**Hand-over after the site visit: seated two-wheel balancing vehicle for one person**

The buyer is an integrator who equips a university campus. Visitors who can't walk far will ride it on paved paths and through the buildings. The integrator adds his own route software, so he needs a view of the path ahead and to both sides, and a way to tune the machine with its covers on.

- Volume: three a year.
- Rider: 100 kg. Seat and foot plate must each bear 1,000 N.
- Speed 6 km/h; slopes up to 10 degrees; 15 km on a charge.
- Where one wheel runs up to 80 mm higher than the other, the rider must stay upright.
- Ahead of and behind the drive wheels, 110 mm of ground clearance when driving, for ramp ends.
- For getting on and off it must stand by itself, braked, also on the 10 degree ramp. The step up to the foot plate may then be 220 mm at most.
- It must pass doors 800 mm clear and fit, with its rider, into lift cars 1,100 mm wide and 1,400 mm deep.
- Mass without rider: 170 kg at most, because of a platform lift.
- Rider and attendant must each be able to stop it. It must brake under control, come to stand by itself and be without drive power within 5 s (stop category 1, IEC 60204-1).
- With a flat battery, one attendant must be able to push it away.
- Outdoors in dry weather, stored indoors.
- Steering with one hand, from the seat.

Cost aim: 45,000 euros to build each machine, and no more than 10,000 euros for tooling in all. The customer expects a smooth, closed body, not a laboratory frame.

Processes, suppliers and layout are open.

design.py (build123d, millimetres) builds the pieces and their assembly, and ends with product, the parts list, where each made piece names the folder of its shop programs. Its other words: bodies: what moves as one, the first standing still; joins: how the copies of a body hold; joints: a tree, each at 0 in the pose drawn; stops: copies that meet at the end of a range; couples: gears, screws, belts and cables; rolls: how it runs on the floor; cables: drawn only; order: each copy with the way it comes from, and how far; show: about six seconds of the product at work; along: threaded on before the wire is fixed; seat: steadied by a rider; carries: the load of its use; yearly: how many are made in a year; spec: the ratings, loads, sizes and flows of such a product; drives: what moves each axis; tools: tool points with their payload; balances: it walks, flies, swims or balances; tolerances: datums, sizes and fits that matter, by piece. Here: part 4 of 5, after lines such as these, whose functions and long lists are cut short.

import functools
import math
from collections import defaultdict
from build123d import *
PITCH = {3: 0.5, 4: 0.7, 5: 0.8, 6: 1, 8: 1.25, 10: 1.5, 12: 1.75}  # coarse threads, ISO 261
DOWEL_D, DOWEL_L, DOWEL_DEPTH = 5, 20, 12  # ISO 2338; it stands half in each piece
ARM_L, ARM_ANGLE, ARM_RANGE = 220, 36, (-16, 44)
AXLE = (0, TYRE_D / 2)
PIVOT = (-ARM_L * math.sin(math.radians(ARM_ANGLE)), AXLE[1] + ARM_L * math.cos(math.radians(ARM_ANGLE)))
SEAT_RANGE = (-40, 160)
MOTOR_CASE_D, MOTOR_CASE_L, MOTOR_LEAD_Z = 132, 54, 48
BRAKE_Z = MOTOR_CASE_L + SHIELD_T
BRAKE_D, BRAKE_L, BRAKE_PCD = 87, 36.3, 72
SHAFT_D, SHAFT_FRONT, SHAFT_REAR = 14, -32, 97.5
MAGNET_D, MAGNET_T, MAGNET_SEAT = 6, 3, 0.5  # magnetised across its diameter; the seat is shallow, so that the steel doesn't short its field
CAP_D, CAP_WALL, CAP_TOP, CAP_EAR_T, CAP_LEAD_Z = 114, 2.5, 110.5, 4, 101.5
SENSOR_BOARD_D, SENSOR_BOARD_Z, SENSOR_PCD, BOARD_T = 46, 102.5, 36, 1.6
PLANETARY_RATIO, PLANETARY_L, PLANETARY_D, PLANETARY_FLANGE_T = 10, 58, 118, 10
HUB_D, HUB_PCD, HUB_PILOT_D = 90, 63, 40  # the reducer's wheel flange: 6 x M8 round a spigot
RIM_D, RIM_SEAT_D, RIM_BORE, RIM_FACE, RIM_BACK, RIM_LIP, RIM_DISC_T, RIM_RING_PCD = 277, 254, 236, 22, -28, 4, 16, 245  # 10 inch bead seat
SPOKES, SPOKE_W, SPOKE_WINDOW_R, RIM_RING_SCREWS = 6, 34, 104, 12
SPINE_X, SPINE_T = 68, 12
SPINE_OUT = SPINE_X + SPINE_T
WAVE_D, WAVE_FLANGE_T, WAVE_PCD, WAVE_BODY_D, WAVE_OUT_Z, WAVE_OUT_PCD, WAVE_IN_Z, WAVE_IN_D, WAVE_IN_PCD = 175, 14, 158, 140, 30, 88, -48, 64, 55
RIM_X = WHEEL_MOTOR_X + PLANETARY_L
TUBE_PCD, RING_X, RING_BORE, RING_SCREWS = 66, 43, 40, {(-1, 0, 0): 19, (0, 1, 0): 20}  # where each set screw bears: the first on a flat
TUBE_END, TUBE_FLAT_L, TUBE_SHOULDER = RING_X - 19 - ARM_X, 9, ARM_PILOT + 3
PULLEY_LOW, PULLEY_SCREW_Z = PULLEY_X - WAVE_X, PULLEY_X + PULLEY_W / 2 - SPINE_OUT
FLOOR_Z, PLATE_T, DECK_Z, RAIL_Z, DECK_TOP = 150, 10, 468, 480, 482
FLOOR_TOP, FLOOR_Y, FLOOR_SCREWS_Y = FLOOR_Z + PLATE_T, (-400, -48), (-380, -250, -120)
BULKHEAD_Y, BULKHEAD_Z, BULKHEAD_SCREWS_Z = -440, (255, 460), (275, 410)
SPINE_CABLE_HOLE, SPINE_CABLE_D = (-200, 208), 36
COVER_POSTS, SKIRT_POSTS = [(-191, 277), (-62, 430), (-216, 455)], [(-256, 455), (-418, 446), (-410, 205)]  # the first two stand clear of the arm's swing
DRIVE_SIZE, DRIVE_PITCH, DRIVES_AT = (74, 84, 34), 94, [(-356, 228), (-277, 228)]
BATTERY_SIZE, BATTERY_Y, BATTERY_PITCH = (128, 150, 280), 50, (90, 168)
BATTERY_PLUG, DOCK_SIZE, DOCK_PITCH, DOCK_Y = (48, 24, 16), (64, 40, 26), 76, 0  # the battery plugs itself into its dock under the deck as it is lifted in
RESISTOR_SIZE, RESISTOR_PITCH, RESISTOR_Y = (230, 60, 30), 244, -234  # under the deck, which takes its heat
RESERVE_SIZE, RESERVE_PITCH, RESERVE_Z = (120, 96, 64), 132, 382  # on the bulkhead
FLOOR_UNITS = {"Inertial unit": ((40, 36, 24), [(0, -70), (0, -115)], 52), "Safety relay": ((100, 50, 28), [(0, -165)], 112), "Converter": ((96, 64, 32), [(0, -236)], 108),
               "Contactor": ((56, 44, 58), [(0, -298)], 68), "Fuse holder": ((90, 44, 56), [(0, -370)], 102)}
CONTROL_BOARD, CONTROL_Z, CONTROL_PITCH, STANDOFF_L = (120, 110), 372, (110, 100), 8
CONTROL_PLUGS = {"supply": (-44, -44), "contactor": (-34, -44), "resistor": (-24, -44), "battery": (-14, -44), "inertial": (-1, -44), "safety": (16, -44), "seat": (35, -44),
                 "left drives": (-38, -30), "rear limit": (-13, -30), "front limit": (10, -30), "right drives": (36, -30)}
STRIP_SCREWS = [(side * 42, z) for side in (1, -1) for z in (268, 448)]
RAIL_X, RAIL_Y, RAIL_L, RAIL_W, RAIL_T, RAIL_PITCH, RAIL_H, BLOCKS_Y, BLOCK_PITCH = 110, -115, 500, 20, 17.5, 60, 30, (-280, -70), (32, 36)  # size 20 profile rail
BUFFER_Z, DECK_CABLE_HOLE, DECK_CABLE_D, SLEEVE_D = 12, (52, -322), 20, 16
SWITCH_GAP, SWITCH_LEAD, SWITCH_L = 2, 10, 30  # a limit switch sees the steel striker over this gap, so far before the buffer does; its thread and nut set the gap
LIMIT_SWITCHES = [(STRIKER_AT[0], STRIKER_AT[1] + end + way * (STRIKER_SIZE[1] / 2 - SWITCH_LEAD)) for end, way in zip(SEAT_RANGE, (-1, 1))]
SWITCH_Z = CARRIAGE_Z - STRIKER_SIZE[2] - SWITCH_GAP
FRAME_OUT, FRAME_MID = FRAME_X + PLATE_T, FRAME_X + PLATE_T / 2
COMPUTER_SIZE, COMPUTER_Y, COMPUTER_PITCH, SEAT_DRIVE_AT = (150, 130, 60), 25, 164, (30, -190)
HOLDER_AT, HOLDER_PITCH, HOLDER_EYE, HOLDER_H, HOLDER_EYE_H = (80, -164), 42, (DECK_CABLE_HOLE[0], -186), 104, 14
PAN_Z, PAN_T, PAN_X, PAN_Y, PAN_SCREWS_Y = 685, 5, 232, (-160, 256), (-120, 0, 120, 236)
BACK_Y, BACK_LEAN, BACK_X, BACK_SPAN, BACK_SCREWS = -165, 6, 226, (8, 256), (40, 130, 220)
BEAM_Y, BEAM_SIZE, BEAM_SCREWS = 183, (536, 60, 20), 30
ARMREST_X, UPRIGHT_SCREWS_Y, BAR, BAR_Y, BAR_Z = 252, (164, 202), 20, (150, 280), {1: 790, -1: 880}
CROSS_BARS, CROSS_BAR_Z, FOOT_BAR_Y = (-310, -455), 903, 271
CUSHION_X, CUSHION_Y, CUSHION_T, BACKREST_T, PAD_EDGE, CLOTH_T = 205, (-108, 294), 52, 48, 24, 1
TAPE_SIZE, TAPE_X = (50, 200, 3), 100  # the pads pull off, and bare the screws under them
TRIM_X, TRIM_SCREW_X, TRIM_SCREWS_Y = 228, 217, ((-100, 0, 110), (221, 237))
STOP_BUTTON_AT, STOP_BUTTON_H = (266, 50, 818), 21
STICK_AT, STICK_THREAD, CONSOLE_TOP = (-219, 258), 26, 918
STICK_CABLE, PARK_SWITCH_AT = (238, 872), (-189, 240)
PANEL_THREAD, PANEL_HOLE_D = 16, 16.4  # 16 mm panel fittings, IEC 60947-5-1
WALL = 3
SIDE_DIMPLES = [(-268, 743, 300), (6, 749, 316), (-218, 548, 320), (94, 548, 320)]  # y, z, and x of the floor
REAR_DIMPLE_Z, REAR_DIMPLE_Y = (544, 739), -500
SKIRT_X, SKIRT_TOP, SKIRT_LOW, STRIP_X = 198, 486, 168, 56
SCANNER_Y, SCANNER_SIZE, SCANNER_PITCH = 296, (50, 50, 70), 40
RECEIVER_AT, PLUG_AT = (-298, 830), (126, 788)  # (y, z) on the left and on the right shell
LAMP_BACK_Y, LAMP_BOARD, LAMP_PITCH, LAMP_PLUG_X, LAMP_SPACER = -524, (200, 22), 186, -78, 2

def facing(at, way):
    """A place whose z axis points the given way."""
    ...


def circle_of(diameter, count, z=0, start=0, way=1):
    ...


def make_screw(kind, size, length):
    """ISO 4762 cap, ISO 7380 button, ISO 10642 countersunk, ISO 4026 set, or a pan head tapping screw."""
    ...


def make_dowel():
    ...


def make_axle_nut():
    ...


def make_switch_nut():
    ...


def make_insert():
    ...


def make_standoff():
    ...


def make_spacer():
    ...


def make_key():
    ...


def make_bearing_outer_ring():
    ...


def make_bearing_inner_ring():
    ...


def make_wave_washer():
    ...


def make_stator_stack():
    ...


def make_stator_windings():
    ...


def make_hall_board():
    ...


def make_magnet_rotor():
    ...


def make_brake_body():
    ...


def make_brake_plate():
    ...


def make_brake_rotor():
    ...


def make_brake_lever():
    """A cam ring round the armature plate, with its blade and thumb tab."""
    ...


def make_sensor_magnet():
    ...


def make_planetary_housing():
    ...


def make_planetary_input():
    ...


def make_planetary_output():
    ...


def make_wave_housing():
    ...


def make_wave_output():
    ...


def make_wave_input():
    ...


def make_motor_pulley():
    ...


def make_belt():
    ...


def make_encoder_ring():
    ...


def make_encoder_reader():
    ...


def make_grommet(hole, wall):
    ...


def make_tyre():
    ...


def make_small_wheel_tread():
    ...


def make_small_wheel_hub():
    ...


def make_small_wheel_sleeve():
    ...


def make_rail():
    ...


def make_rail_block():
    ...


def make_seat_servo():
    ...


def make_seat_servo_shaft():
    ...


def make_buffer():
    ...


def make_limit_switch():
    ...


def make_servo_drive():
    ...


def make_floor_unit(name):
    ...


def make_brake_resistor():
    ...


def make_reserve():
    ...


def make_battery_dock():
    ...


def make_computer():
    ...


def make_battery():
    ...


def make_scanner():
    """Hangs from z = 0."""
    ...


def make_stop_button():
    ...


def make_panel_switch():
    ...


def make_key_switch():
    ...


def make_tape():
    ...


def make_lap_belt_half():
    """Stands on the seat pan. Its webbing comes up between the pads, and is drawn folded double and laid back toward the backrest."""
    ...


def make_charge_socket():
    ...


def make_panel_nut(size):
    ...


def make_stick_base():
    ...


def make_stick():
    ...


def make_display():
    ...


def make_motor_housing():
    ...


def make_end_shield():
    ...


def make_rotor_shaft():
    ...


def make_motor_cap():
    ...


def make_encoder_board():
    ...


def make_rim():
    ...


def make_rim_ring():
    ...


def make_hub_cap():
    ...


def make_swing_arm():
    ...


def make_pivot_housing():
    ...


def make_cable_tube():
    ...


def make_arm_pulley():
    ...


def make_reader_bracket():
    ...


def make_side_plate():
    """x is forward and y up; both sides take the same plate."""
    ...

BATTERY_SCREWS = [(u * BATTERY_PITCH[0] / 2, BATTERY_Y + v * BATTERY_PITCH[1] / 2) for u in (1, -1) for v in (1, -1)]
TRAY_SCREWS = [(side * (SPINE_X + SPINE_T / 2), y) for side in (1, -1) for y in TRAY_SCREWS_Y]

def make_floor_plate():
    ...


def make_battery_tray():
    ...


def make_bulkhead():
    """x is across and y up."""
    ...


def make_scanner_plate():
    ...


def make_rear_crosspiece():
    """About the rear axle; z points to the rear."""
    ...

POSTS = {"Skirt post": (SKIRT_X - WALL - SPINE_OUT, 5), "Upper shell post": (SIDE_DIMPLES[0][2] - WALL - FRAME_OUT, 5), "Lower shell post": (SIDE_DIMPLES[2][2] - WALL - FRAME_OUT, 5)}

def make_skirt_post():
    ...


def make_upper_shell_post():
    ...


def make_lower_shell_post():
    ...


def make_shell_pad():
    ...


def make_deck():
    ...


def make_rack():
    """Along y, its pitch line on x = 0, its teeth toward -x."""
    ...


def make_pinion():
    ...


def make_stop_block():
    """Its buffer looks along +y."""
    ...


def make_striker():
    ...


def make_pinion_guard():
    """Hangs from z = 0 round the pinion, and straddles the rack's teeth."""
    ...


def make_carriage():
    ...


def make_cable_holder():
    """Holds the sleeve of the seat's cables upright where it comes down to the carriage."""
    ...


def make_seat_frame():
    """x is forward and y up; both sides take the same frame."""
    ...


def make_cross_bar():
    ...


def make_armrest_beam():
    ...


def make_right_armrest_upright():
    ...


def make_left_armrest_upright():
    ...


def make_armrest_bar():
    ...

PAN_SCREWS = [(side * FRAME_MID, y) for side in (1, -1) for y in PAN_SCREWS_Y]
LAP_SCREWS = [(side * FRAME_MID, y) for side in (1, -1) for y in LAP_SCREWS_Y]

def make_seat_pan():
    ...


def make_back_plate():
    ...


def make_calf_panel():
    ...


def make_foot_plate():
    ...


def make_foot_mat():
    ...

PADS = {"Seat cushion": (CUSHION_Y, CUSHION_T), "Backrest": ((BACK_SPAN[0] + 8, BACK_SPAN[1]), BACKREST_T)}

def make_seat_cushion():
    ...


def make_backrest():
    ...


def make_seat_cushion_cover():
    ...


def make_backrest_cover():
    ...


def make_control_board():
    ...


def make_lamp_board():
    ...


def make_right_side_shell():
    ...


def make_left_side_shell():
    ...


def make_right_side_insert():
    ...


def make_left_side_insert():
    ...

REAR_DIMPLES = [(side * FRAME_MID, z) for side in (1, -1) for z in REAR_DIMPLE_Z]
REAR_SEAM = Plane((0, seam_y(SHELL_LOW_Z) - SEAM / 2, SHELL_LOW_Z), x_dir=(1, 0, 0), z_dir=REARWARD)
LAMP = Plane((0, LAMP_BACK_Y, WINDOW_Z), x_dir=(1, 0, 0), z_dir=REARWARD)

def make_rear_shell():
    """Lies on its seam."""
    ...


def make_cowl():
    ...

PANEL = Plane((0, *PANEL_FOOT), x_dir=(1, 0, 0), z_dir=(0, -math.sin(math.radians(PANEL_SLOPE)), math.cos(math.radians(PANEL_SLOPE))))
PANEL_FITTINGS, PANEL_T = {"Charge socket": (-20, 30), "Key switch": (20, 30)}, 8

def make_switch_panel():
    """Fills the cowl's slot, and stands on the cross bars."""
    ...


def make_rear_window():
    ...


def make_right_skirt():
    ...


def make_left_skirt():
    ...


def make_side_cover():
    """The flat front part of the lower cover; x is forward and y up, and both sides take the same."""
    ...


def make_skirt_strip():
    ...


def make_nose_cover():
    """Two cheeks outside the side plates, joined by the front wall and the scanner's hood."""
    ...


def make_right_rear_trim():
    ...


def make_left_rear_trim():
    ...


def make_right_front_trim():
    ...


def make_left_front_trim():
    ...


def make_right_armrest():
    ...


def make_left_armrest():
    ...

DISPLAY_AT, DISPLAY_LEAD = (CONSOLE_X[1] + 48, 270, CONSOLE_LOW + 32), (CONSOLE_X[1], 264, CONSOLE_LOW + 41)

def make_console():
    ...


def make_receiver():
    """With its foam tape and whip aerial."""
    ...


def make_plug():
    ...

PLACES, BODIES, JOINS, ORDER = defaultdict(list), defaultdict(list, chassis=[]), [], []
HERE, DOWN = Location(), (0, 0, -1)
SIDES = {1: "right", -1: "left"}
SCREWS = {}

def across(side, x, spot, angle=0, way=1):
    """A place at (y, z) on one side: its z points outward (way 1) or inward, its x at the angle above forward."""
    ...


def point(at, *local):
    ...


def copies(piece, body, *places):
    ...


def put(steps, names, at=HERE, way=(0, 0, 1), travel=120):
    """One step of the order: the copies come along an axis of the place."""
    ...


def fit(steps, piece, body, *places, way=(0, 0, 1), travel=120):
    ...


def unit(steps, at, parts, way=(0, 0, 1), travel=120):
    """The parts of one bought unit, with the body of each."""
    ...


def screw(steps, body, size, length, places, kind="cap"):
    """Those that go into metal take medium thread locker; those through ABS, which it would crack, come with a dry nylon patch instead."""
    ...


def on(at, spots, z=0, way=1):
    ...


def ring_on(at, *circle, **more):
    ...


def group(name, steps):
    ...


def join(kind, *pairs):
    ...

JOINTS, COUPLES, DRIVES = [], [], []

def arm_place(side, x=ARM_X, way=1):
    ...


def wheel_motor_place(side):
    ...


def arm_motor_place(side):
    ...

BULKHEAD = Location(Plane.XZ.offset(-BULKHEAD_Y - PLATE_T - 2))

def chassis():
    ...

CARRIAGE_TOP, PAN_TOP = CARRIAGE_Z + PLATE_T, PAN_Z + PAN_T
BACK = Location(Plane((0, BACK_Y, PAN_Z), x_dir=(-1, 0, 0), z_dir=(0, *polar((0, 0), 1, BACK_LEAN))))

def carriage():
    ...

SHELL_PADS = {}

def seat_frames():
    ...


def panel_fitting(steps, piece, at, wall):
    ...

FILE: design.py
def seat():
    pan = fit(ORDER, "Seat pan", "seat", Pos(0, 0, PAN_Z), travel=300)
    screw(ORDER, "seat", 5, 16, on(HERE, PAN_SCREWS, PAN_TOP), "countersunk")
    for side, word in SIDES.items():
        steps, (y, z, floor) = [], SIDE_DIMPLES[1]
        wall = fit(steps, f"{word.title()} rear trim", "seat", HERE)
        join("press", (fit(steps, "Insert", "seat", across(side, floor - WALL, (y, z)), travel=20), wall))  # knurled, and melted in
        if side > 0:
            panel_fitting(steps, "Stop button", Pos(STOP_BUTTON_AT), WALL)
        put(ORDER, group(f"{word} trim", steps), travel=300)
        fit(ORDER, f"{word.title()} front trim", "seat", HERE, travel=250)
        screw(ORDER, "seat", 4, 8, on(HERE, [(side * TRIM_SCREW_X, y) for row in TRIM_SCREWS_Y for y in row], PAN_TOP + WALL))
        bar = fit(ORDER, "Armrest bar", "seat", Pos(side * ARMREST_X, 0, BAR_Z[side]))
        screw(ORDER, "seat", 8, 25, on(HERE, [(side * ARMREST_X, y) for y in UPRIGHT_SCREWS_Y], BAR_Z[side] + BAR - 8.5))
        rest = copies(f"{word.title()} armrest", "seat", HERE)
        ORDER.append({"put": rest, "path": [[0, 0, 200]] if side > 0 else [[0, 112, 0], [0, 0, 200]]})
        join("glue", (rest[0], bar))
    steps, stick = [], Pos(*STICK_AT, CONSOLE_TOP)
    console = fit(steps, "Console", "seat", HERE)
    unit(steps, stick, {"Stick base": "seat", "Stick": "stick"})
    fit(steps, "Stick nut", "seat", stick * Pos(0, 0, -8), way=DOWN)
    panel_fitting(steps, "Panel switch", Pos(*PARK_SWITCH_AT, CONSOLE_TOP), 4)
    join("glue", (fit(steps, "Display", "seat", Pos(*DISPLAY_AT), way=(1, 0, 0)), console), (console, bar))
    put(ORDER, group("console", steps), way=(0, 1, 0), travel=200)
    JOINTS.append({"name": "stick", "type": "ball", "on": "seat", "moves": "stick", "at": point(stick, 0, 0, 0), "axis": [0, 0, 1], "range": [-20, 20],
                   "holds_by": ["Stick base-1", "Stick-1"]})  # it keeps no setting: its own spring centres it
    back = fit(ORDER, "Back plate", "seat", BACK, way=(0, 1, 0), travel=280)
    screw(ORDER, "seat", 5, 16, on(BACK, [(side * FRAME_MID, s) for side in SIDES for s in BACK_SCREWS], PAN_T), "countersunk")
    for name, at, way, plate in (("Backrest", BACK * Pos(0, 0, PAN_T), (0, 1, 0), back), ("Seat cushion", Pos(0, 0, PAN_TOP), (0, 0, 1), pan)):
        if plate == pan:  # the lap belt goes in behind the seat cushion, which hides its screws
            fit(ORDER, "Lap belt half", "seat", *[Pos(side * FRAME_MID, 0, PAN_TOP) for side in SIDES], travel=300)
            screw(ORDER, "seat", 5, 16, on(HERE, LAP_SCREWS, PAN_TOP + TAPE_SIZE[2]), "countersunk")
        steps, raised = [], at * Pos(0, 0, TAPE_SIZE[2])
        tapes = put(ORDER, copies("Hook and loop tape", "seat", *[at * Pos(side * TAPE_X, sum(PADS[name][0]) / 2) for side in SIDES]), at, travel=20)
        foam = fit(steps, name, "seat", raised)
        join("glue", (fit(steps, name + " cover", "seat", raised), foam), *[(tape, other) for tape in tapes for other in (plate, foam)])  # both halves of the tape are self-adhesive
        put(ORDER, group(name.lower(), steps), at, way, 350)


def covers():
    steps = []
    panel = fit(steps, "Switch panel", "seat", HERE)
    for piece, spot in PANEL_FITTINGS.items():
        panel_fitting(steps, piece, Location(PANEL) * Pos(*spot), PANEL_T)
    join("glue", (fit(steps, "Cowl", "seat", HERE, travel=200), panel))
    put(ORDER, group("cowl", steps), travel=200)
    screw(ORDER, "seat", 5, 16, on(HERE, [(0, y) for y in CROSS_BARS], CROSS_BAR_Z + BAR / 2 + 6))
    fit(ORDER, "Skirt strip", "chassis", HERE, way=(0, -1, 0), travel=25)
    screw(ORDER, "chassis", 4, 12, on(BULKHEAD, STRIP_SCREWS, PLATE_T + 4))
    for side, word in SIDES.items():
        fit(ORDER, f"{word.title()} skirt", "chassis", HERE, way=(side, 0, 0), travel=300)
        fit(ORDER, "Side cover", "chassis", Location(Plane.YZ.offset(SKIRT_X - WALL if side > 0 else -SKIRT_X)), way=(0, 0, side))
        screw(ORDER, "chassis", 5, 12, [across(side, SKIRT_X, spot) for spot in COVER_POSTS + SKIRT_POSTS], "button")
        wheel, at, steps = f"{word} wheel", across(side, RIM_X, AXLE, ARM_ANGLE + 90), []
        rim = fit(steps, "Rim", wheel, at)
        join("press", (fit(steps, "Hub cap", wheel, at), rim))  # on the bench, with an anvil under the bare rim
        join("press", (fit(steps, "Tyre", wheel, at, way=DOWN), rim))  # air pressure holds the beads against lip and ring
        fit(steps, "Rim ring", wheel, at * Pos(0, 0, RIM_BACK - RIM_LIP), way=DOWN)
        screw(steps, wheel, 4, 12, ring_on(at, RIM_RING_PCD, RIM_RING_SCREWS, RIM_BACK - RIM_LIP, 15, -1))
        put(ORDER, group(wheel, steps), at)
        screw(ORDER, wheel, 8, 20, ring_on(at, HUB_PCD, 6, RIM_DISC_T - 8.5))
        steps = []
        shell = fit(steps, f"{word.title()} side shell", "seat", HERE)
        join("glue", *[(fit(steps, piece, "seat", HERE, way=(side, 0, 0)), shell) for piece in (f"{word.title()} side insert", "Outside plug" if side > 0 else "Radio receiver")])  # the last two by foam tape
        put(ORDER, group(f"{word} shell", steps), way=(side, 0, 0), travel=200)
        screw(ORDER, "seat", 5, 10, [across(side, x, (y, z)) for y, z, x in SIDE_DIMPLES], "button")
        join("glue", (SHELL_PADS[side], shell))  # a ring of gap-filling polyurethane adhesive, which cures with the shell on its screws; the pad then comes off with the shell
    steps, at, spots = [], Location(LAMP), [(side * LAMP_PITCH / 2, 0) for side in SIDES]
    window = fit(steps, "Rear window", "seat", at)
    fit(steps, "Spacer", "seat", *on(at, spots, way=-1))
    fit(steps, "Lamp board", "seat", at * Pos(0, 0, -LAMP_SPACER - BOARD_T), way=DOWN)
    screw(steps, "seat", 2.9, 9.5, on(at, spots, -LAMP_SPACER - BOARD_T, -1), "tapping")
    lamp, steps = group("rear lamp", steps), []
    join("glue", (window, fit(steps, "Rear shell", "seat", Location(REAR_SEAM))))
    put(steps, lamp, at, DOWN, 200)
    put(ORDER, group("rear shell", steps), way=(0, -1, 0), travel=200)
    screw(ORDER, "seat", 5, 12, [facing((x, REAR_DIMPLE_Y, z), (0, -1, 0)) for x, z in REAR_DIMPLES], "button")


def battery():
    """Goes in last, from below, with the robot on a stand; it is charged in place."""
    steps = []
    fit(steps, "Battery tray", "chassis", Pos(0, 0, FLOOR_Z))
    fit(steps, "Battery", "chassis", Pos(0, BATTERY_Y, FLOOR_TOP))
    screw(steps, "chassis", 6, 12, on(HERE, BATTERY_SCREWS, FLOOR_TOP + 4))
    put(ORDER, group("battery", steps), way=DOWN, travel=320)
    screw(ORDER, "chassis", 5, 20, on(HERE, TRAY_SCREWS, FLOOR_Z, -1))


for stage in (chassis, carriage, seat_frames, seat, covers, battery):
    stage()

# ---------------------------------------------------------------- cables
def cable(diameter, *runs, finish="black rubber"):
    """Each run is a body and the points of the cable on it. At each point the cable heads from the one before to the one after."""
    spots = [(body, Vector(p)) for body, *points in runs for p in points]
    through = []
    for k, (body, p) in enumerate(spots):
        way = sum(((b[1] - a[1]).normalized() for a, b in zip(spots[max(k - 1, 0):k + 1], spots[max(k - 1, 0) + 1:k + 2])), Vector()).normalized()
        through.append([body, [round(v, 1) for v in p], [round(v, 3) for v in way]])
    return {"d": diameter, "finish": finish, "through": through}


def side_cables(side):
    """The wheel's leads run along the arm and through the hollow pivot; both reach the drives through the grommet."""
    arm, (gy, gz), (py, pz) = f"{SIDES[side]} arm", SPINE_CABLE_HOLE, PIVOT
    here = lambda *points: [(side * x, y, z) for x, y, z in points]
    on_arm = lambda *points: [point(arm_place(side), s, side * t, z) for s, t, z in points]
    grommet = lambda dy, dz, x: here((SPINE_X - 8, gy + dy, gz + dz), (SPINE_OUT + 4, gy + dy, gz + dz), (x - 6, gy + dy - 8, gz + dz), (x, gy - 28, gz + dz), (x, DRIVES_AT[1][0] + DRIVE_SIZE[0] / 2, gz + dz))
    pivot = lambda t: on_arm((78, t, 22), (52, t, 24.5), (28, t, 24.5), (10.5, t, 17), (3, t, -1), (1, t, -30), (0, t, TUBE_END + 12))
    in_cap = lambda at: [point(at, r, 0, CAP_LEAD_Z) for r in (SENSOR_BOARD_D / 2, CAP_D / 2)]
    brake_lead = lambda at: [point(at, 30, 4, BRAKE_Z + BRAKE_L), point(at, 42, 3.5, CAP_LEAD_Z - 0.5), point(at, CAP_D / 2 - 4, 2, CAP_LEAD_Z)]
    return [
        cable(2, (arm, *brake_lead(wheel_motor_place(side)))),
        cable(2, ("chassis", *brake_lead(arm_motor_place(side)))),
        cable(7, (arm, *on_arm((ARM_L - MOTOR_CASE_D / 2, 0, -9), (134, 1, -7), (106, 3, 7)), *pivot(4)),
              ("chassis", *here((11, py + 2, pz - 8), (4, py - 4, pz - 34), (8, -178, 268), (20, gy + 4, 236), (38, gy, gz + 13)), *grommet(0, 9, 108))),
        cable(5, (arm, *in_cap(wheel_motor_place(side)), *on_arm((142, -2, -54), (122, -4, -18), (102, -4, 7)), *pivot(-4)),
              ("chassis", *here((16, py - 4, pz - 6), (12, py - 12, pz - 30), (16, -192, 268), (26, gy - 8, 228), (42, gy - 9, gz + 4)), *grommet(-9, 2, 99))),
        cable(7, ("chassis", point(arm_motor_place(side), MOTOR_CASE_D / 2, 0, MOTOR_LEAD_Z), *here((122, -361, 299), (110, -370, 282), (106, -372, 270)))),
        cable(5, ("chassis", *in_cap(arm_motor_place(side)), *here((176, -360, 303), (152, -380, 296), (124, -386, 298), (103, -386, 288), (98, -386, 270)))),
        cable(4.5, ("chassis", *here((38, py, pz - 66), (37, py - 3, pz - 84), (35, py - 28, 246), (40, gy + 8, 222), (48, gy + 1, gz + 3)), *grommet(0, 0, 103))),
        cable(8, ("chassis", *here((37, FUSES_FRONT, 199), (37, -260, 199), (35, -228, 199), (42, -208, 199)), *grommet(0, -9, 108)), finish="orange rubber"),
        cable(8, ("chassis", *here((104, -291, 270), (104, -299, 288), (104, -317, 296), (104, -335, 288), (104, -343, 270))), finish="orange rubber"),
        cable(4, ("chassis", *here((90, -303, 270), (90, -307, 280), (90, -317, 284), (90, -327, 280), (90, -331, 270)))),
        cable(4, ("chassis", *from_board(f"{SIDES[side]} drives"), *here((37, -300, 272), (30, -210, 262), (28, gy + 16, 232), (44, gy + 11, gz + 5)), *grommet(9, 3, 106))),
    ]


def from_board(plug):
    """From a socket of the control board, round through the bulkhead's slot."""
    x, z = CONTROL_PLUGS[plug]
    z, low, inner = z + CONTROL_Z, 299 if z < -40 else 288, 0.8 * x
    return [(x, BULKHEAD_Y - 9, z), (x, BULKHEAD_Y - 20, z - 1), ((x + inner) / 2, BULKHEAD_Y - 20 - (z - low) * 0.36, (z + low) / 2), (inner, BULKHEAD_Y - 20, low + 1), (inner, BULKHEAD_Y - 2, low), (inner, BULKHEAD_Y + 24, low)]


def over_the_slide(dx=0, dy=0):
    """So far off the sleeve's middle: up through the deck, and in a standing loop to the holder on the carriage."""
    (x, y), eye = (DECK_CABLE_HOLE[0] + dx, DECK_CABLE_HOLE[1] + dy), HOLDER_EYE[1] + dy
    return [(x, y, DECK_Z - 3), (x, y, DECK_TOP + 4), (x, y, 620), (x, y + 2, 690), (x, y + 32, 746)], [(x, eye - 32, 746), (x, eye - 2, 690), (x, eye, CARRIAGE_TOP + HOLDER_H), (x, eye, CARRIAGE_TOP + HOLDER_H - HOLDER_EYE_H)]

def in_sleeve(dx, dy):
    """The same, coming from between the brake resistor and the arm's pulley."""
    rising, falling = over_the_slide(dx, dy)
    x, y, _ = rising[0]
    return [(x - 21, y, 408), (x - 5, y, 440), *rising], falling


def up_to_switch(k):
    (x, y), z = LIMIT_SWITCHES[k], SWITCH_Z - SWITCH_L
    return [(x + 6, y - 30, z - 11), (x, y - 11, z - 11), (x, y - 3, z - 7.5), (x, y, z)]


def down_the_armrest(beside):
    x, z = beside - STICK_CABLE[0], STICK_CABLE[1]
    return [(x, 236, z), (x, 214, z), (x, 192, z - 12), (x, BEAM_Y, 825), (x, BEAM_Y, 745), (x, 160, 712), (x, 134, 686), (x + 12, 80, 644)]


def to_computer(side, y):
    """In through the seat frame's window."""
    return [(side * 190, y, 622), (side * 140, y, 606), (side * 100, y, 566), (side * COMPUTER_SIZE[0] / 2, y, 558)]


POWER_LOOP, SIGNAL_LOOP, CHARGE_LOOP, SCANNER_LOOP, STOP_LOOP, ON_OFF_LOOP = (in_sleeve(*spot) for spot in ((-3.6, 0), (0.9, 4.3), (0.9, -4.3), (4.9, 2.1), (4.9, -2.1), (-3.2, 5.1)))
COMPUTER_REAR, DOCK_REAR, RESISTOR_LOW = COMPUTER_Y - COMPUTER_SIZE[1] / 2, DOCK_Y - DOCK_SIZE[1] / 2, DECK_Z - RESISTOR_SIZE[2]
FUSES_TOP, CONTACTOR_TOP, CONVERTER_TOP, RELAY_TOP = (FLOOR_TOP + FLOOR_UNITS[name][0][2] for name in ("Fuse holder", "Contactor", "Converter", "Safety relay"))
FUSES_FRONT = FLOOR_UNITS["Fuse holder"][1][0][1] + FLOOR_UNITS["Fuse holder"][0][1] / 2
CABLES = [
    *side_cables(1), *side_cables(-1),
    cable(10, ("chassis", (-4, DOCK_REAR, 453), (-4, -48, 450), (-4, -110, 422), (-4, -230, 400), (-4, -310, 340), (-4, -350, 262), (-4, -358, FUSES_TOP)), finish="orange rubber"),
    cable(10, ("chassis", (-18, -376, FUSES_TOP), (-18, -365, 244), (-18, -334, 259), (-18, -303, 245), (-18, -292, CONTACTOR_TOP)), finish="orange rubber"),
    cable(10, ("chassis", (-42, -384, FUSES_TOP), (-42, -384, RESERVE_Z - RESERVE_SIZE[0] / 2)), finish="orange rubber"),
    cable(8, ("chassis", (-38, -358, FUSES_TOP), (-40, -354, 262), (-39, -350, 310), (-26, -342, 385), (-20, -338, RESISTOR_LOW)), finish="orange rubber"),
    cable(5, ("chassis", (36, -358, FUSES_TOP), (36, -352, 234), (36, -325, 242), (30, -272, 222), (24, -257, CONVERTER_TOP)), finish="orange rubber"),
    cable(SLEEVE_D, ("chassis", *over_the_slide()[0]), ("seat", *over_the_slide()[1])),  # braided sleeve, gripped by the deck's grommet and the holder
    cable(7, ("chassis", (20, -358, FUSES_TOP), (20, -352, 270), (19, -330, 360), *POWER_LOOP[0]), ("seat", *POWER_LOOP[1], (47, -186, 554)), finish="orange rubber"),
    cable(5, ("chassis", (10, DOCK_REAR, 450), (10, -48, 448), (10, -110, 418), (12, -230, 378), (20, -290, 366), (26, -320, 382), *CHARGE_LOOP[0]),
          ("seat", *CHARGE_LOOP[1], (55, -196, 584), (64, -220, 574), (78, -250, 600), (72, -370, 790), (-10, -470, 890), point(Location(PANEL), *PANEL_FITTINGS["Charge socket"], -28)), finish="orange rubber"),
    cable(4, ("chassis", *from_board("supply"), (-32, -372, 296), (-30, -300, 262), (-24, -258, 222), (-22, -250, CONVERTER_TOP))),
    cable(4, ("chassis", *from_board("contactor"), (-24, -350, 294), (-10, -296, 268), (0, -286, CONTACTOR_TOP))),
    cable(3, ("chassis", *from_board("resistor"), (-19, -366, 308), (-15, -350, 350), (-8, -342, RESISTOR_LOW))),
    cable(3, ("chassis", *from_board("battery"), (-13, -360, 306), (-16, -310, 372), (-16, -230, 410), (-16, -110, 426), (-16, -48, 450), (-16, DOCK_REAR, 453))),
    cable(4, ("chassis", *from_board("inertial"), (4, -350, 302), (4, -290, 296), (0, -200, 256), (-8, -130, 218), (-12, -115, 184))),
    cable(4, ("chassis", (10, -106, 184), (10, -102, 196), (10, -92, 200), (10, -82, 196), (10, -78, 184))),
    cable(4, ("chassis", *from_board("safety"), (12, -350, 294), (10, -260, 256), (4, -184, 222), (0, -170, RELAY_TOP))),
    cable(3, ("chassis", (14, -290, CONTACTOR_TOP), (14, -282, 232), (6, -250, 234), (-10, -192, 208), (-14, -180, RELAY_TOP))),
    cable(4, ("chassis", (12, -182, RELAY_TOP), (13, -196, 218), (20, -260, 280), (36, -306, 336), (38, -322, 378), *STOP_LOOP[0]), ("seat", *STOP_LOOP[1], (60, -184, 582), (62, -156, 566), (62, -100, 562), (60, COMPUTER_REAR, 558)), finish="red rubber"),
    cable(3, ("chassis", *from_board("rear limit"), (-14, -360, 290), (-28, -325, 345), (-34, -290, 415), *up_to_switch(0))),
    cable(3, ("chassis", *from_board("front limit"), (8, -360, 294), (6, -325, 370), (-8, -270, 416), (-30, -200, 428), (-42, -110, 440), *up_to_switch(1))),
    cable(5, ("chassis", *from_board("seat"), (30, -366, 308), (34, -328, 340), (33, -316, 376), *SIGNAL_LOOP[0]), ("seat", *SIGNAL_LOOP[1], (51, -175, 584), (50, -150, 572), (50, -100, 562), (48, COMPUTER_REAR, 558))),
    cable(4, ("chassis", (0, SCANNER_Y - 25, 206), (0, 200, 208), (8, 152, 236), (40, 140, 320), (52, 138, 430), (52, 130, 448), (52, 110, 454), (52, 80, 454), (50, -40, 452), (40, -140, 430), (30, -240, 396), (28, -290, 380),
                         (37, -306, 386), *SCANNER_LOOP[0]), ("seat", *SCANNER_LOOP[1], (57, -176, 590), (48, -146, 581), (38, -100, 566), (36, COMPUTER_REAR, 558))),
    cable(4, ("seat", (20, -148, 540), (20, -100, 546), (20, COMPUTER_REAR, 552))),
    cable(6, ("seat", (8, -215, 554), (8, -218, 600), (6, -226, 645), (6, -238, 662), (6, -257, 666))),
    cable(4, ("seat", (0, -205, 554), (-2, -208, 600), (-5, -220, 660), (-6, -236, 678), (-6, -257, 682))),
    cable(4, ("seat", (STICK_AT[0] - 6, STICK_AT[1] + 6, CONSOLE_TOP - 30), (-229, 263, 879), (-236, 257, 873), (-239.5, 246, 872), *down_the_armrest(-1.5), *to_computer(-1, 40))),
    cable(3, ("seat", DISPLAY_LEAD, (-190, 264, 893), (-206, 263, 882), (-222, 262, 873), (-232, 257, 872), (-236, 247, 872), *down_the_armrest(2), *to_computer(-1, 32))),
    cable(3, ("seat", (*PARK_SWITCH_AT, CONSOLE_TOP - 28), (-192, 242, 880), (-202, 248, 875), (-212, 254, 879), (-215, 255, CONSOLE_TOP - 30))),
    cable(4, ("seat", point(Pos(STOP_BUTTON_AT), 0, 0, -28), (262, 52, 740), (246, 50, 664), *to_computer(1, 40)), finish="red rubber"),
    cable(3, ("seat", point(Location(LAMP), LAMP_PLUG_X, 0, -LAMP_SPACER - BOARD_T), (LAMP_PLUG_X, -490, 858), (-90, -400, 660), (-70, -160, 570), (-60, COMPUTER_REAR, 558))),
    cable(3, ("seat", point(Location(PANEL), PANEL_FITTINGS["Key switch"][0] - 3, PANEL_FITTINGS["Key switch"][1], -28), (10, -484, 900), (-55, -400, 720), (-55, -200, 580), (-49, COMPUTER_REAR, 558))),
    cable(3, ("chassis", (20, DOCK_REAR, 453), (20, -48, 450), (19, -110, 422), (18, -230, 388), (21, -288, 376), (24, -310, 386), *ON_OFF_LOOP[0]),
          ("seat", *ON_OFF_LOOP[1], (44, -180, 590), (38, -194, 578), (40, -224, 584), (64, -270, 630), (66, -400, 760), (28, -480, 895), point(Location(PANEL), *PANEL_FITTINGS["Key switch"], -28))),
    cable(3, ("seat", (-304, -312, 798), (-314, -318, 750), (-320, -318, 668), (-321, -314, 576), (-321, -312, 516), (-300, -309, 453), (-262, -334, 424), (-232, -367, 444), (-214, -385, 490), (-205, -360, 570),
                      (-190, -330, 620), (-140, -300, 625), (-90, -150, 580), (-70, COMPUTER_REAR, 545)), finish="light grey rubber"),
    # The service lead hangs outboard of the tyre, and goes in under the shell behind the wheel's reach.
    cable(3, ("seat", (313, PLUG_AT[0], 771), (319, 132, 720), (327, 114, 626), (332, 90, 545), (330, 64, 484), (318, 34, 438), (312, -44, 398), (312, -162, 426), (294, -222, 474), (272, -246, 540), (250, -228, 594),
                      (215, -140, 616), (200, -40, 622), *to_computer(1, 0)[1:]), finish="grey rubber"),
]


def made(material, finish, *names, **more):
    return {name: {"folder": name.lower().replace(" ", "_"), "material": material, "finish": finish, **more} for name in names}


def bought(name, material, finish, parts):
    """The parts of a unit: grams, or grams and further words."""
    return {part: {"bought": name, "material": material, "finish": finish, **({"grams": g[0], **g[1]} if isinstance(g, tuple) else {"grams": g})} for part, g in parts.items()}


def threads(size, depth, places, male=False, pitch=None):
    return {"threads": [{"male": male, "d": size, "pitch": pitch or PITCH[size], "from": point(at, 0, 0, 0), "to": point(at, 0, 0, -depth)} for at in places]}


ALUMINIUM, BLACK, BRIGHT = "aluminium 6061-T6", "black anodised", "aluminium"
PANEL_MALE = threads(PANEL_THREAD, 15, [HERE], True, 1)
PIECES = {
    **made(ALUMINIUM, BLACK, "Motor housing", "Swing arm", "Pivot housing", "Deck", "Carriage"),
    **made("aluminium 7075-T6", BLACK, "Side plate", "Seat frame"),  # they carry the small wheels
    **made(ALUMINIUM, BRIGHT, "Rim", "Hub cap", "Cable tube", "Arm pulley", "Reader bracket", "Floor plate", "Battery tray", "Bulkhead", "Scanner plate", "Rear crosspiece", "Stop block",
           "Cross bar", "Armrest beam", "Right armrest upright", "Left armrest upright", *POSTS),
    **made("aluminium 5052-H32", BRIGHT, "Rim ring", "Seat pan", "Back plate"),
    **made("aluminium 5052-H32", "#17171f paint", "Calf panel", "Foot plate"),
    **made("steel C45", "blackened steel", "End shield", "Rotor shaft", "Rack", "Pinion", "Striker", "Armrest bar"),
    **made("ABS", "white paint", "Right side shell", "Left side shell", "Rear shell", "Cowl", "Right skirt", "Left skirt", "Side cover"),
    **made("PA12", "white paint", "Skirt strip", "Nose cover", "Right armrest", "Left armrest", "Right rear trim", "Left rear trim", "Right front trim", "Left front trim"),
    **made("PA12", "black plastic", "Motor cap", "Pinion guard", "Cable holder", "Switch panel", "Console"),
    **made("PA12", "black paint", "Right side insert", "Left side insert"),
    **made("PETG", "#70769c plastic", "Rear window"),
    **made("rubber", "black rubber", "Foot mat"),
    **made("foam", "foam", "Seat cushion", "Backrest"),
    **made("fabric", "#1c2c6c fabric", "Seat cushion cover", "Backrest cover"),
    **made("FR4", "green", "Encoder board", "Control board", "Lamp board"),
    **made(ALUMINIUM, BRIGHT, "Shell pad"),
    **SCREWS,
    "Bearing outer ring": {"bought": "BEARING 6903"},
    "Bearing inner ring": {"bought": "BEARING 6903"},
    "Sensor magnet": {"bought": f"MAGNET {MAGNET_D}x{MAGNET_T}"},
    "Dowel": {"bought": f"ISO2338 {DOWEL_D}x{DOWEL_L}"},
    "Axle nut": {"bought": "ISO7040 M12"},
    "Switch nut": {"bought": "ISO4035 M8x1"},
    "Insert": {"bought": "INSERT M5x8"},
    **bought("parallel key DIN 6885 A 5 x 5 x 16", "steel C45", "bright steel", {"Key": 3}),
    **bought("hexagon standoff M3 x 8, male and female", "brass", "nickel", {"Standoff": (2, {"threads": threads(3, 6, [HERE], True)["threads"] + threads(3, 6, [Pos(0, 0, STANDOFF_L)])["threads"]})}),
    **bought("wave spring washer for bearing 6200, 29.6 x 24.7 x 0.4, 45 N", "spring steel", "bright steel", {"Wave washer": (0.7, {"flexible": True})}),
    **bought("spacer sleeve 3.2 x 6 x 2", "PA6", "black plastic", {"Spacer": 0.1}),
    **bought("frameless brushless servo motor 115 x 25, 48 V, 4.3 N m, 12 N m peak, 1300 rpm, with Hall board", "laminated silicon steel", "steel",
             {"Stator stack": 549, "Stator windings": (370, {"material": "copper, potted", "finish": "copper"}), "Hall board": (5, {"material": "glass-epoxy board", "finish": "green"}),
              "Motor rotor": (367, {"material": "steel ring with neodymium magnets", "finish": "nickel"})}),
    **bought("spring-applied holding brake 6 N m, 24 V, bore 14, 87 x 36.3, with latching hand release and its switch", "mild steel S235", "zinc steel",
             {"Brake body": 613, "Brake plate": 207, "Brake rotor": 80, "Brake lever": 120}),
    **bought("planetary reducer 10 to 1, flange output on taper roller bearings, 120 N m, 5 arcmin", "alloy steel", "blackened steel",
             {"Wheel reducer housing": 3300, "Wheel reducer input": 100, "Wheel reducer output": (1200, threads(8, 16, circle_of(HUB_PCD, 6, -PLANETARY_L, way=-1)))}),
    **bought("strain wave reducer, hollow unit 40, 100 to 1, 265 N m, bore 46, output with pilot and dowel hole", "alloy steel", "grey steel",
             {"Arm reducer housing": 5236, "Arm reducer output": (1540, threads(6, 9, circle_of(WAVE_OUT_PCD, 12, WAVE_OUT_Z))), "Arm reducer input": (660, threads(4, 4.5, circle_of(WAVE_IN_PCD, 6, WAVE_IN_Z, way=-1)))}),
    **bought("timing pulley round-tooth 5 mm, 48 teeth, 19.5 between its flanges, bore 14, keyway", "aluminium", "aluminium", {"Motor pulley": (265, threads(4, 12, [facing((0, -SHAFT_D / 2 - 12, PULLEY_SCREW_Z), (0, -1, 0))]))}),
    **bought("timing belt round-tooth 5 mm, 9 wide, endless, 635 long, 127 teeth", "rubber", "black rubber", {"Belt": (19, {"flexible": True})}),
    **bought("absolute ring encoder 81, bore 40, with its reader, 18 bit, 5 V", "stainless steel", "steel",
             {"Encoder ring": (384, threads(4, 8, [facing(Vector(way) * 28 + (0, 0, 14), way) for way in RING_SCREWS])), "Encoder reader": (32, {"material": "plastic", "finish": "black plastic"})}),
    **bought("rubber grommet for a 36 hole in a 12 wall", "rubber", "black rubber", {"Grommet": 5}),
    **bought("rubber grommet for a 20 hole in a 14 wall", "rubber", "black rubber", {"Deck grommet": 3}),
    **bought("pneumatic tyre 356 x 68 for a 254 rim, with tube", "rubber", "black rubber", {"Tyre": 1500}),
    **bought("wheel 145 x 44 on two ball bearings, bore 12, 150 kg", "PA6", "black plastic",
             {"Small wheel tread": (380, {"material": "polyurethane", "finish": "#75665a rubber"}), "Small wheel hub": 200, "Small wheel sleeve": (45, {"material": "steel", "finish": "steel"})}),
    **bought("profile rail 20 x 500 with two sealed ball carriages, 17.8 kN each", "bearing steel", "bright steel",
             {"Rail": 1105, "Rail block": (300, threads(5, 7, on(HERE, [(u * BLOCK_PITCH[0] / 2, v * BLOCK_PITCH[1] / 2) for u in SIDES for v in SIDES], RAIL_H)))}),
    **bought("servo gear motor 48 V 200 W, 10 to 1, with encoder and brake", "aluminium", "black paint", {"Seat servo": 2400, "Seat servo shaft": (90, {"material": "steel", "finish": "steel"})}),
    **bought("rubber buffer 20 x 15, M6", "rubber", "black rubber", {"Buffer": (9, threads(6, 10, [HERE], True))}),
    **bought("inductive proximity sensor M8 x 30, 24 V, range 4 mm", "brass", "nickel", {"Limit switch": (15, threads(8, SWITCH_L, [HERE], True, 1))}),
    **bought("servo drive 48 V, 20 A, 45 A peak, CAN, brake output, safe torque off", "aluminium", BLACK, {"Servo drive": 380}),
    **bought("lithium battery 48 V 20 Ah, 80 A, with cell monitor, protection, thermistor, fused charge port, on/off input and blind-mate plug", "steel case", "dark grey paint", {"Battery": 11000}),
    **bought("blind-mate battery socket 58 V 100 A, floating 2 mm, with six auxiliary contacts", "plastic", "black plastic", {"Battery dock": 110}),
    **bought("supercapacitor backup module 58 V 6 F, 80 A, with balancing, charge limiter and ideal diode", "aluminium", "aluminium", {"Energy reserve": 900}),
    **bought("safety relay 24 V, two pulse-tested channels, feedback input, one instant and two 4 s delayed contacts", "plastic", "yellow plastic", {"Safety relay": 180}),
    **bought("inertial unit, three gyros and three accelerometers, 24 V, CAN", "aluminium", "orange paint", {"Inertial unit": 70}),
    **bought("contactor 48 V 100 A with pre-charge and mirror contact, coil 24 V", "plastic", "black plastic", {"Contactor": 380}),
    **bought("fuse box 58 V with two-pole pull-out disconnect, main fuse 50 A, branch fuses 3 x 40 A, 15 A and 5 A", "plastic", "black plastic", {"Fuse holder": 280}),
    **bought("converter 48 V to 24 V, 100 W, with hold-up", "aluminium", "aluminium", {"Converter": 420}),
    **bought("brake resistor 1.4 ohm, 600 W on a heat sink, with chopper 56 V and thermal switch", "aluminium", "aluminium", {"Brake resistor": 900}),
    **bought("fanless computer 24 V 30 W, CAN, with terminals for the seat's controls", "aluminium", "dark grey paint", {"Computer": 1600}),
    **bought("laser range scanner 24 V, 240 degrees", "plastic", "black plastic", {"Laser scanner": (160, threads(3, 8, on(HERE, [(side * SCANNER_PITCH / 2, 0) for side in SIDES])))}),
    **bought("emergency stop button 16 mm, two break contacts, 24 V 3 A", "plastic", "red plastic", {"Stop button": (25, PANEL_MALE)}),
    **bought("latching push switch 16 mm, 24 V 3 A", "plastic", "dark grey plastic", {"Panel switch": (15, PANEL_MALE)}),
    **bought("key switch 16 mm, two poles, 24 V 3 A", "brass", "nickel", {"Key switch": (30, PANEL_MALE)}),
    **bought("hook and loop tape 50 x 200, both halves self-adhesive", "fabric", "black fabric", {"Hook and loop tape": 8}),
    **bought("lap belt half 40 wide, adjustable, with hardened steel end for two M5 screws and its half of a push-button buckle", "fabric", "black fabric", {"Lap belt half": 200}),
    **bought("charging socket 16 mm, 58 V 20 A", "brass", "nickel", {"Charge socket": (20, PANEL_MALE)}),
    **bought("panel nut M16 x 1", "brass", "nickel", {"Panel nut": (5, threads(PANEL_THREAD, 4, [Pos(0, 0, 4)], pitch=1))}),
    **bought("panel nut M26 x 1", "brass", "nickel", {"Stick nut": (8, threads(STICK_THREAD, 4, [Pos(0, 0, 4)], pitch=1))}),
    **bought("Hall effect joystick, two axes, spring centred, 5 V", "plastic", "black plastic", {"Stick base": (45, threads(STICK_THREAD, 15, [HERE], True, 1)), "Stick": 15}),
    **bought("display module 3.5 inch, 5 V, cased", "plastic", "grey plastic", {"Display": 150}),
    **bought("radio stop receiver 24 V, two break contacts that also open when the signal is lost, with whip aerial and paired hand transmitter", "plastic", "white plastic", {"Radio receiver": 90}),
    **bought("cable plug, 4 poles, with adhesive base", "plastic", "dark grey plastic", {"Outside plug": 12}),
}

if __name__ == "__main__":
    assembly = Compound(children=[
        *[at * make_rotor_shaft() for at in PLACES["Rotor shaft"]],  # Rotor shaft
        *[at * make_magnet_rotor() for at in PLACES["Motor rotor"]],  # Motor rotor
        *[at * make_sensor_magnet() for at in PLACES["Sensor magnet"]],  # Sensor magnet
        *[at * make_bearing_outer_ring() for at in PLACES["Bearing outer ring"]],  # Bearing outer ring
        *[at * make_bearing_inner_ring() for at in PLACES["Bearing inner ring"]],  # Bearing inner ring
        *[at * make_motor_cap() for at in PLACES["Motor cap"]],  # Motor cap
        *[at * make_encoder_board() for at in PLACES["Encoder board"]],  # Encoder board
        *[at * make_motor_housing() for at in PLACES["Motor housing"]],  # Motor housing
        *[at * make_stator_stack() for at in PLACES["Stator stack"]],  # Stator stack
        *[at * make_stator_windings() for at in PLACES["Stator windings"]],  # Stator windings
        *[at * make_hall_board() for at in PLACES["Hall board"]],  # Hall board
        *[at * make_wave_washer() for at in PLACES["Wave washer"]],  # Wave washer
        *[at * make_end_shield() for at in PLACES["End shield"]],  # End shield
        *[at * make_key() for at in PLACES["Key"]],  # Key
        *[at * make_brake_body() for at in PLACES["Brake body"]],  # Brake body
        *[at * make_brake_plate() for at in PLACES["Brake plate"]],  # Brake plate
        *[at * make_brake_rotor() for at in PLACES["Brake rotor"]],  # Brake rotor
        *[at * make_brake_lever() for at in PLACES["Brake lever"]],  # Brake lever
        *[at * make_swing_arm() for at in PLACES["Swing arm"]],  # Swing arm
        *[at * make_dowel() for at in PLACES["Dowel"]],  # Dowel
        *[at * make_planetary_housing() for at in PLACES["Wheel reducer housing"]],  # Wheel reducer housing
        *[at * make_planetary_input() for at in PLACES["Wheel reducer input"]],  # Wheel reducer input
        *[at * make_planetary_output() for at in PLACES["Wheel reducer output"]],  # Wheel reducer output
        *[at * make_side_plate() for at in PLACES["Side plate"]],  # Side plate
        *[at * make_grommet(SPINE_CABLE_D, SPINE_T) for at in PLACES["Grommet"]],  # Grommet
        *[at * make_pivot_housing() for at in PLACES["Pivot housing"]],  # Pivot housing
        *[at * make_wave_output() for at in PLACES["Arm reducer output"]],  # Arm reducer output
        *[at * make_wave_input() for at in PLACES["Arm reducer input"]],  # Arm reducer input
        *[at * make_wave_housing() for at in PLACES["Arm reducer housing"]],  # Arm reducer housing
        *[at * make_arm_pulley() for at in PLACES["Arm pulley"]],  # Arm pulley
        *[at * make_motor_pulley() for at in PLACES["Motor pulley"]],  # Motor pulley
        *[at * make_belt() for at in PLACES["Belt"]],  # Belt
        *[at * make_servo_drive() for at in PLACES["Servo drive"]],  # Servo drive
        *[at * make_skirt_post() for at in PLACES["Skirt post"]],  # Skirt post
        *[at * make_cable_tube() for at in PLACES["Cable tube"]],  # Cable tube
        *[at * make_reader_bracket() for at in PLACES["Reader bracket"]],  # Reader bracket
        *[at * make_encoder_ring() for at in PLACES["Encoder ring"]],  # Encoder ring
        *[at * make_encoder_reader() for at in PLACES["Encoder reader"]],  # Encoder reader
        *[at * make_floor_plate() for at in PLACES["Floor plate"]],  # Floor plate
        *[at * make_floor_unit("Inertial unit") for at in PLACES["Inertial unit"]],  # Inertial unit
        *[at * make_floor_unit("Safety relay") for at in PLACES["Safety relay"]],  # Safety relay
        *[at * make_floor_unit("Contactor") for at in PLACES["Contactor"]],  # Contactor
        *[at * make_floor_unit("Fuse holder") for at in PLACES["Fuse holder"]],  # Fuse holder
        *[at * make_floor_unit("Converter") for at in PLACES["Converter"]],  # Converter
        *[at * make_brake_resistor() for at in PLACES["Brake resistor"]],  # Brake resistor
        *[at * make_bulkhead() for at in PLACES["Bulkhead"]],  # Bulkhead
        *[at * make_reserve() for at in PLACES["Energy reserve"]],  # Energy reserve
        *[at * make_standoff() for at in PLACES["Standoff"]],  # Standoff
        *[at * make_control_board() for at in PLACES["Control board"]],  # Control board
        *[at * make_scanner_plate() for at in PLACES["Scanner plate"]],  # Scanner plate
        *[at * make_scanner() for at in PLACES["Laser scanner"]],  # Laser scanner
        *[at * make_rear_crosspiece() for at in PLACES["Rear crosspiece"]],  # Rear crosspiece
        *[at * make_small_wheel_tread() for at in PLACES["Small wheel tread"]],  # Small wheel tread
        *[at * make_small_wheel_hub() for at in PLACES["Small wheel hub"]],  # Small wheel hub
        *[at * make_small_wheel_sleeve() for at in PLACES["Small wheel sleeve"]],  # Small wheel sleeve
        *[at * make_nose_cover() for at in PLACES["Nose cover"]],  # Nose cover
        *[at * make_deck() for at in PLACES["Deck"]],  # Deck
        *[at * make_grommet(DECK_CABLE_D, DECK_TOP - DECK_Z) for at in PLACES["Deck grommet"]],  # Deck grommet
        *[at * make_limit_switch() for at in PLACES["Limit switch"]],  # Limit switch
        *[at * make_switch_nut() for at in PLACES["Switch nut"]],  # Switch nut
        *[at * make_battery_dock() for at in PLACES["Battery dock"]],  # Battery dock
        *[at * make_rail() for at in PLACES["Rail"]],  # Rail
        *[at * make_rail_block() for at in PLACES["Rail block"]],  # Rail block
        *[at * make_rack() for at in PLACES["Rack"]],  # Rack
        *[at * make_stop_block() for at in PLACES["Stop block"]],  # Stop block
        *[at * make_buffer() for at in PLACES["Buffer"]],  # Buffer
        *[at * make_carriage() for at in PLACES["Carriage"]],  # Carriage
        *[at * make_seat_servo() for at in PLACES["Seat servo"]],  # Seat servo
        *[at * make_seat_servo_shaft() for at in PLACES["Seat servo shaft"]],  # Seat servo shaft
        *[at * make_pinion() for at in PLACES["Pinion"]],  # Pinion
        *[at * make_pinion_guard() for at in PLACES["Pinion guard"]],  # Pinion guard
        *[at * make_striker() for at in PLACES["Striker"]],  # Striker
        *[at * make_computer() for at in PLACES["Computer"]],  # Computer
        *[at * make_cable_holder() for at in PLACES["Cable holder"]],  # Cable holder
        *[at * make_seat_frame() for at in PLACES["Seat frame"]],  # Seat frame
        *[at * make_upper_shell_post() for at in PLACES["Upper shell post"]],  # Upper shell post
        *[at * make_lower_shell_post() for at in PLACES["Lower shell post"]],  # Lower shell post
        *[at * make_shell_pad() for at in PLACES["Shell pad"]],  # Shell pad
        *[at * make_axle_nut() for at in PLACES["Axle nut"]],  # Axle nut
        *[at * make_cross_bar() for at in PLACES["Cross bar"]],  # Cross bar
        *[at * make_armrest_beam() for at in PLACES["Armrest beam"]],  # Armrest beam
        *[at * make_right_armrest_upright() for at in PLACES["Right armrest upright"]],  # Right armrest upright
        *[at * make_left_armrest_upright() for at in PLACES["Left armrest upright"]],  # Left armrest upright
        *[at * make_foot_plate() for at in PLACES["Foot plate"]],  # Foot plate
        *[at * make_foot_mat() for at in PLACES["Foot mat"]],  # Foot mat
        *[at * make_calf_panel() for at in PLACES["Calf panel"]],  # Calf panel
        *[at * make_seat_pan() for at in PLACES["Seat pan"]],  # Seat pan
        *[at * make_right_rear_trim() for at in PLACES["Right rear trim"]],  # Right rear trim
        *[at * make_insert() for at in PLACES["Insert"]],  # Insert
        *[at * make_stop_button() for at in PLACES["Stop button"]],  # Stop button
        *[at * make_panel_nut(PANEL_THREAD) for at in PLACES["Panel nut"]],  # Panel nut
        *[at * make_right_front_trim() for at in PLACES["Right front trim"]],  # Right front trim
        *[at * make_armrest_bar() for at in PLACES["Armrest bar"]],  # Armrest bar
        *[at * make_right_armrest() for at in PLACES["Right armrest"]],  # Right armrest
        *[at * make_left_rear_trim() for at in PLACES["Left rear trim"]],  # Left rear trim
        *[at * make_left_front_trim() for at in PLACES["Left front trim"]],  # Left front trim
        *[at * make_left_armrest() for at in PLACES["Left armrest"]],  # Left armrest
        *[at * make_console() for at in PLACES["Console"]],  # Console
        *[at * make_stick_base() for at in PLACES["Stick base"]],  # Stick base
        *[at * make_stick() for at in PLACES["Stick"]],  # Stick
        *[at * make_panel_nut(STICK_THREAD) for at in PLACES["Stick nut"]],  # Stick nut
        *[at * make_display() for at in PLACES["Display"]],  # Display
        *[at * make_back_plate() for at in PLACES["Back plate"]],  # Back plate
        *[at * make_tape() for at in PLACES["Hook and loop tape"]],  # Hook and loop tape
        *[at * make_backrest() for at in PLACES["Backrest"]],  # Backrest
        *[at * make_backrest_cover() for at in PLACES["Backrest cover"]],  # Backrest cover
        *[at * make_lap_belt_half() for at in PLACES["Lap belt half"]],  # Lap belt half
        *[at * make_seat_cushion() for at in PLACES["Seat cushion"]],  # Seat cushion
        *[at * make_seat_cushion_cover() for at in PLACES["Seat cushion cover"]],  # Seat cushion cover
        *[at * make_switch_panel() for at in PLACES["Switch panel"]],  # Switch panel
        *[at * make_panel_switch() for at in PLACES["Panel switch"]],  # Panel switch
        *[at * make_key_switch() for at in PLACES["Key switch"]],  # Key switch
        *[at * make_charge_socket() for at in PLACES["Charge socket"]],  # Charge socket
        *[at * make_cowl() for at in PLACES["Cowl"]],  # Cowl
        *[at * make_skirt_strip() for at in PLACES["Skirt strip"]],  # Skirt strip
        *[at * make_right_skirt() for at in PLACES["Right skirt"]],  # Right skirt
        *[at * make_side_cover() for at in PLACES["Side cover"]],  # Side cover
        *[at * make_rim() for at in PLACES["Rim"]],  # Rim
        *[at * make_tyre() for at in PLACES["Tyre"]],  # Tyre
        *[at * make_rim_ring() for at in PLACES["Rim ring"]],  # Rim ring
        *[at * make_hub_cap() for at in PLACES["Hub cap"]],  # Hub cap
        *[at * make_right_side_shell() for at in PLACES["Right side shell"]],  # Right side shell
        *[at * make_right_side_insert() for at in PLACES["Right side insert"]],  # Right side insert
        *[at * make_plug() for at in PLACES["Outside plug"]],  # Outside plug
        *[at * make_left_skirt() for at in PLACES["Left skirt"]],  # Left skirt
        *[at * make_left_side_shell() for at in PLACES["Left side shell"]],  # Left side shell
        *[at * make_left_side_insert() for at in PLACES["Left side insert"]],  # Left side insert
        *[at * make_receiver() for at in PLACES["Radio receiver"]],  # Radio receiver
        *[at * make_rear_window() for at in PLACES["Rear window"]],  # Rear window
        *[at * make_spacer() for at in PLACES["Spacer"]],  # Spacer
        *[at * make_lamp_board() for at in PLACES["Lamp board"]],  # Lamp board
        *[at * make_rear_shell() for at in PLACES["Rear shell"]],  # Rear shell
        *[at * make_battery_tray() for at in PLACES["Battery tray"]],  # Battery tray
        *[at * make_battery() for at in PLACES["Battery"]],  # Battery
        *[at * make_screw("button", 4, 12) for at in PLACES["Button screw M4x12"]],  # Button screw M4x12
        *[at * make_screw("button", 5, 10) for at in PLACES["Button screw M5x10"]],  # Button screw M5x10
        *[at * make_screw("button", 5, 12) for at in PLACES["Button screw M5x12"]],  # Button screw M5x12
        *[at * make_screw("button", 5, 16) for at in PLACES["Button screw M5x16"]],  # Button screw M5x16
        *[at * make_screw("cap", 3, 6) for at in PLACES["Cap screw M3x6"]],  # Cap screw M3x6
        *[at * make_screw("cap", 3, 12) for at in PLACES["Cap screw M3x12"]],  # Cap screw M3x12
        *[at * make_screw("cap", 3, 16) for at in PLACES["Cap screw M3x16"]],  # Cap screw M3x16
        *[at * make_screw("cap", 4, 8) for at in PLACES["Cap screw M4x8"]],  # Cap screw M4x8
        *[at * make_screw("cap", 4, 10) for at in PLACES["Cap screw M4x10"]],  # Cap screw M4x10
        *[at * make_screw("cap", 4, 12) for at in PLACES["Cap screw M4x12"]],  # Cap screw M4x12
        *[at * make_screw("cap", 4, 16) for at in PLACES["Cap screw M4x16"]],  # Cap screw M4x16
        *[at * make_screw("cap", 4, 25) for at in PLACES["Cap screw M4x25"]],  # Cap screw M4x25
        *[at * make_screw("cap", 4, 45) for at in PLACES["Cap screw M4x45"]],  # Cap screw M4x45
        *[at * make_screw("cap", 5, 16) for at in PLACES["Cap screw M5x16"]],  # Cap screw M5x16
        *[at * make_screw("cap", 5, 20) for at in PLACES["Cap screw M5x20"]],  # Cap screw M5x20
        *[at * make_screw("cap", 5, 25) for at in PLACES["Cap screw M5x25"]],  # Cap screw M5x25
        *[at * make_screw("cap", 6, 12) for at in PLACES["Cap screw M6x12"]],  # Cap screw M6x12
        *[at * make_screw("cap", 6, 20) for at in PLACES["Cap screw M6x20"]],  # Cap screw M6x20
        *[at * make_screw("cap", 6, 30) for at in PLACES["Cap screw M6x30"]],  # Cap screw M6x30
        *[at * make_screw("cap", 6, 80) for at in PLACES["Cap screw M6x80"]],  # Cap screw M6x80
        *[at * make_screw("cap", 8, 20) for at in PLACES["Cap screw M8x20"]],  # Cap screw M8x20
        *[at * make_screw("cap", 8, 25) for at in PLACES["Cap screw M8x25"]],  # Cap screw M8x25
        *[at * make_screw("cap", 8, 35) for at in PLACES["Cap screw M8x35"]],  # Cap screw M8x35
        *[at * make_screw("cap", 12, 70) for at in PLACES["Cap screw M12x70"]],  # Cap screw M12x70
        *[at * make_screw("cap", 12, 80) for at in PLACES["Cap screw M12x80"]],  # Cap screw M12x80
        *[at * make_screw("countersunk", 5, 16) for at in PLACES["Countersunk screw M5x16"]],  # Countersunk screw M5x16
        *[at * make_screw("set", 4, 6) for at in PLACES["Set screw M4x6"]],  # Set screw M4x6
        *[at * make_screw("set", 4, 8) for at in PLACES["Set screw M4x8"]],  # Set screw M4x8
        *[at * make_screw("set", 4, 10) for at in PLACES["Set screw M4x10"]],  # Set screw M4x10
        *[at * make_screw("tapping", 2.2, 6.5) for at in PLACES["Tapping screw 2.2x6.5"]],  # Tapping screw 2.2x6.5
        *[at * make_screw("tapping", 2.9, 9.5) for at in PLACES["Tapping screw 2.9x9.5"]],  # Tapping screw 2.9x9.5
    ])

product = {
    "name": "Seated two-wheel balancing mobility robot",
    "yearly": 3,
    "pieces": PIECES,
    "bodies": dict(BODIES),
    "joins": JOINS,
    "joints": JOINTS,
    "couples": COUPLES,
    "drives": DRIVES,
    "stops": [{"joint": "seat", "at": end, "between": ["Striker-1", f"Buffer-{k + 1}"]} for k, end in enumerate(SEAT_RANGE)],
    "rolls": {"along": [0, 1, 0], "wheels": [["right wheel", "Tyre-1"], ["left wheel", "Tyre-2"]]},
    "balances": True,
    "tools": [{"on": "Seat pan-1", "at": [0, 60, PAN_TOP + TAPE_SIZE[2] + CUSHION_T], "payload_kg": 100}],
    "carries": [{"on": ["Seat pan-1"], "newtons": 1000}],
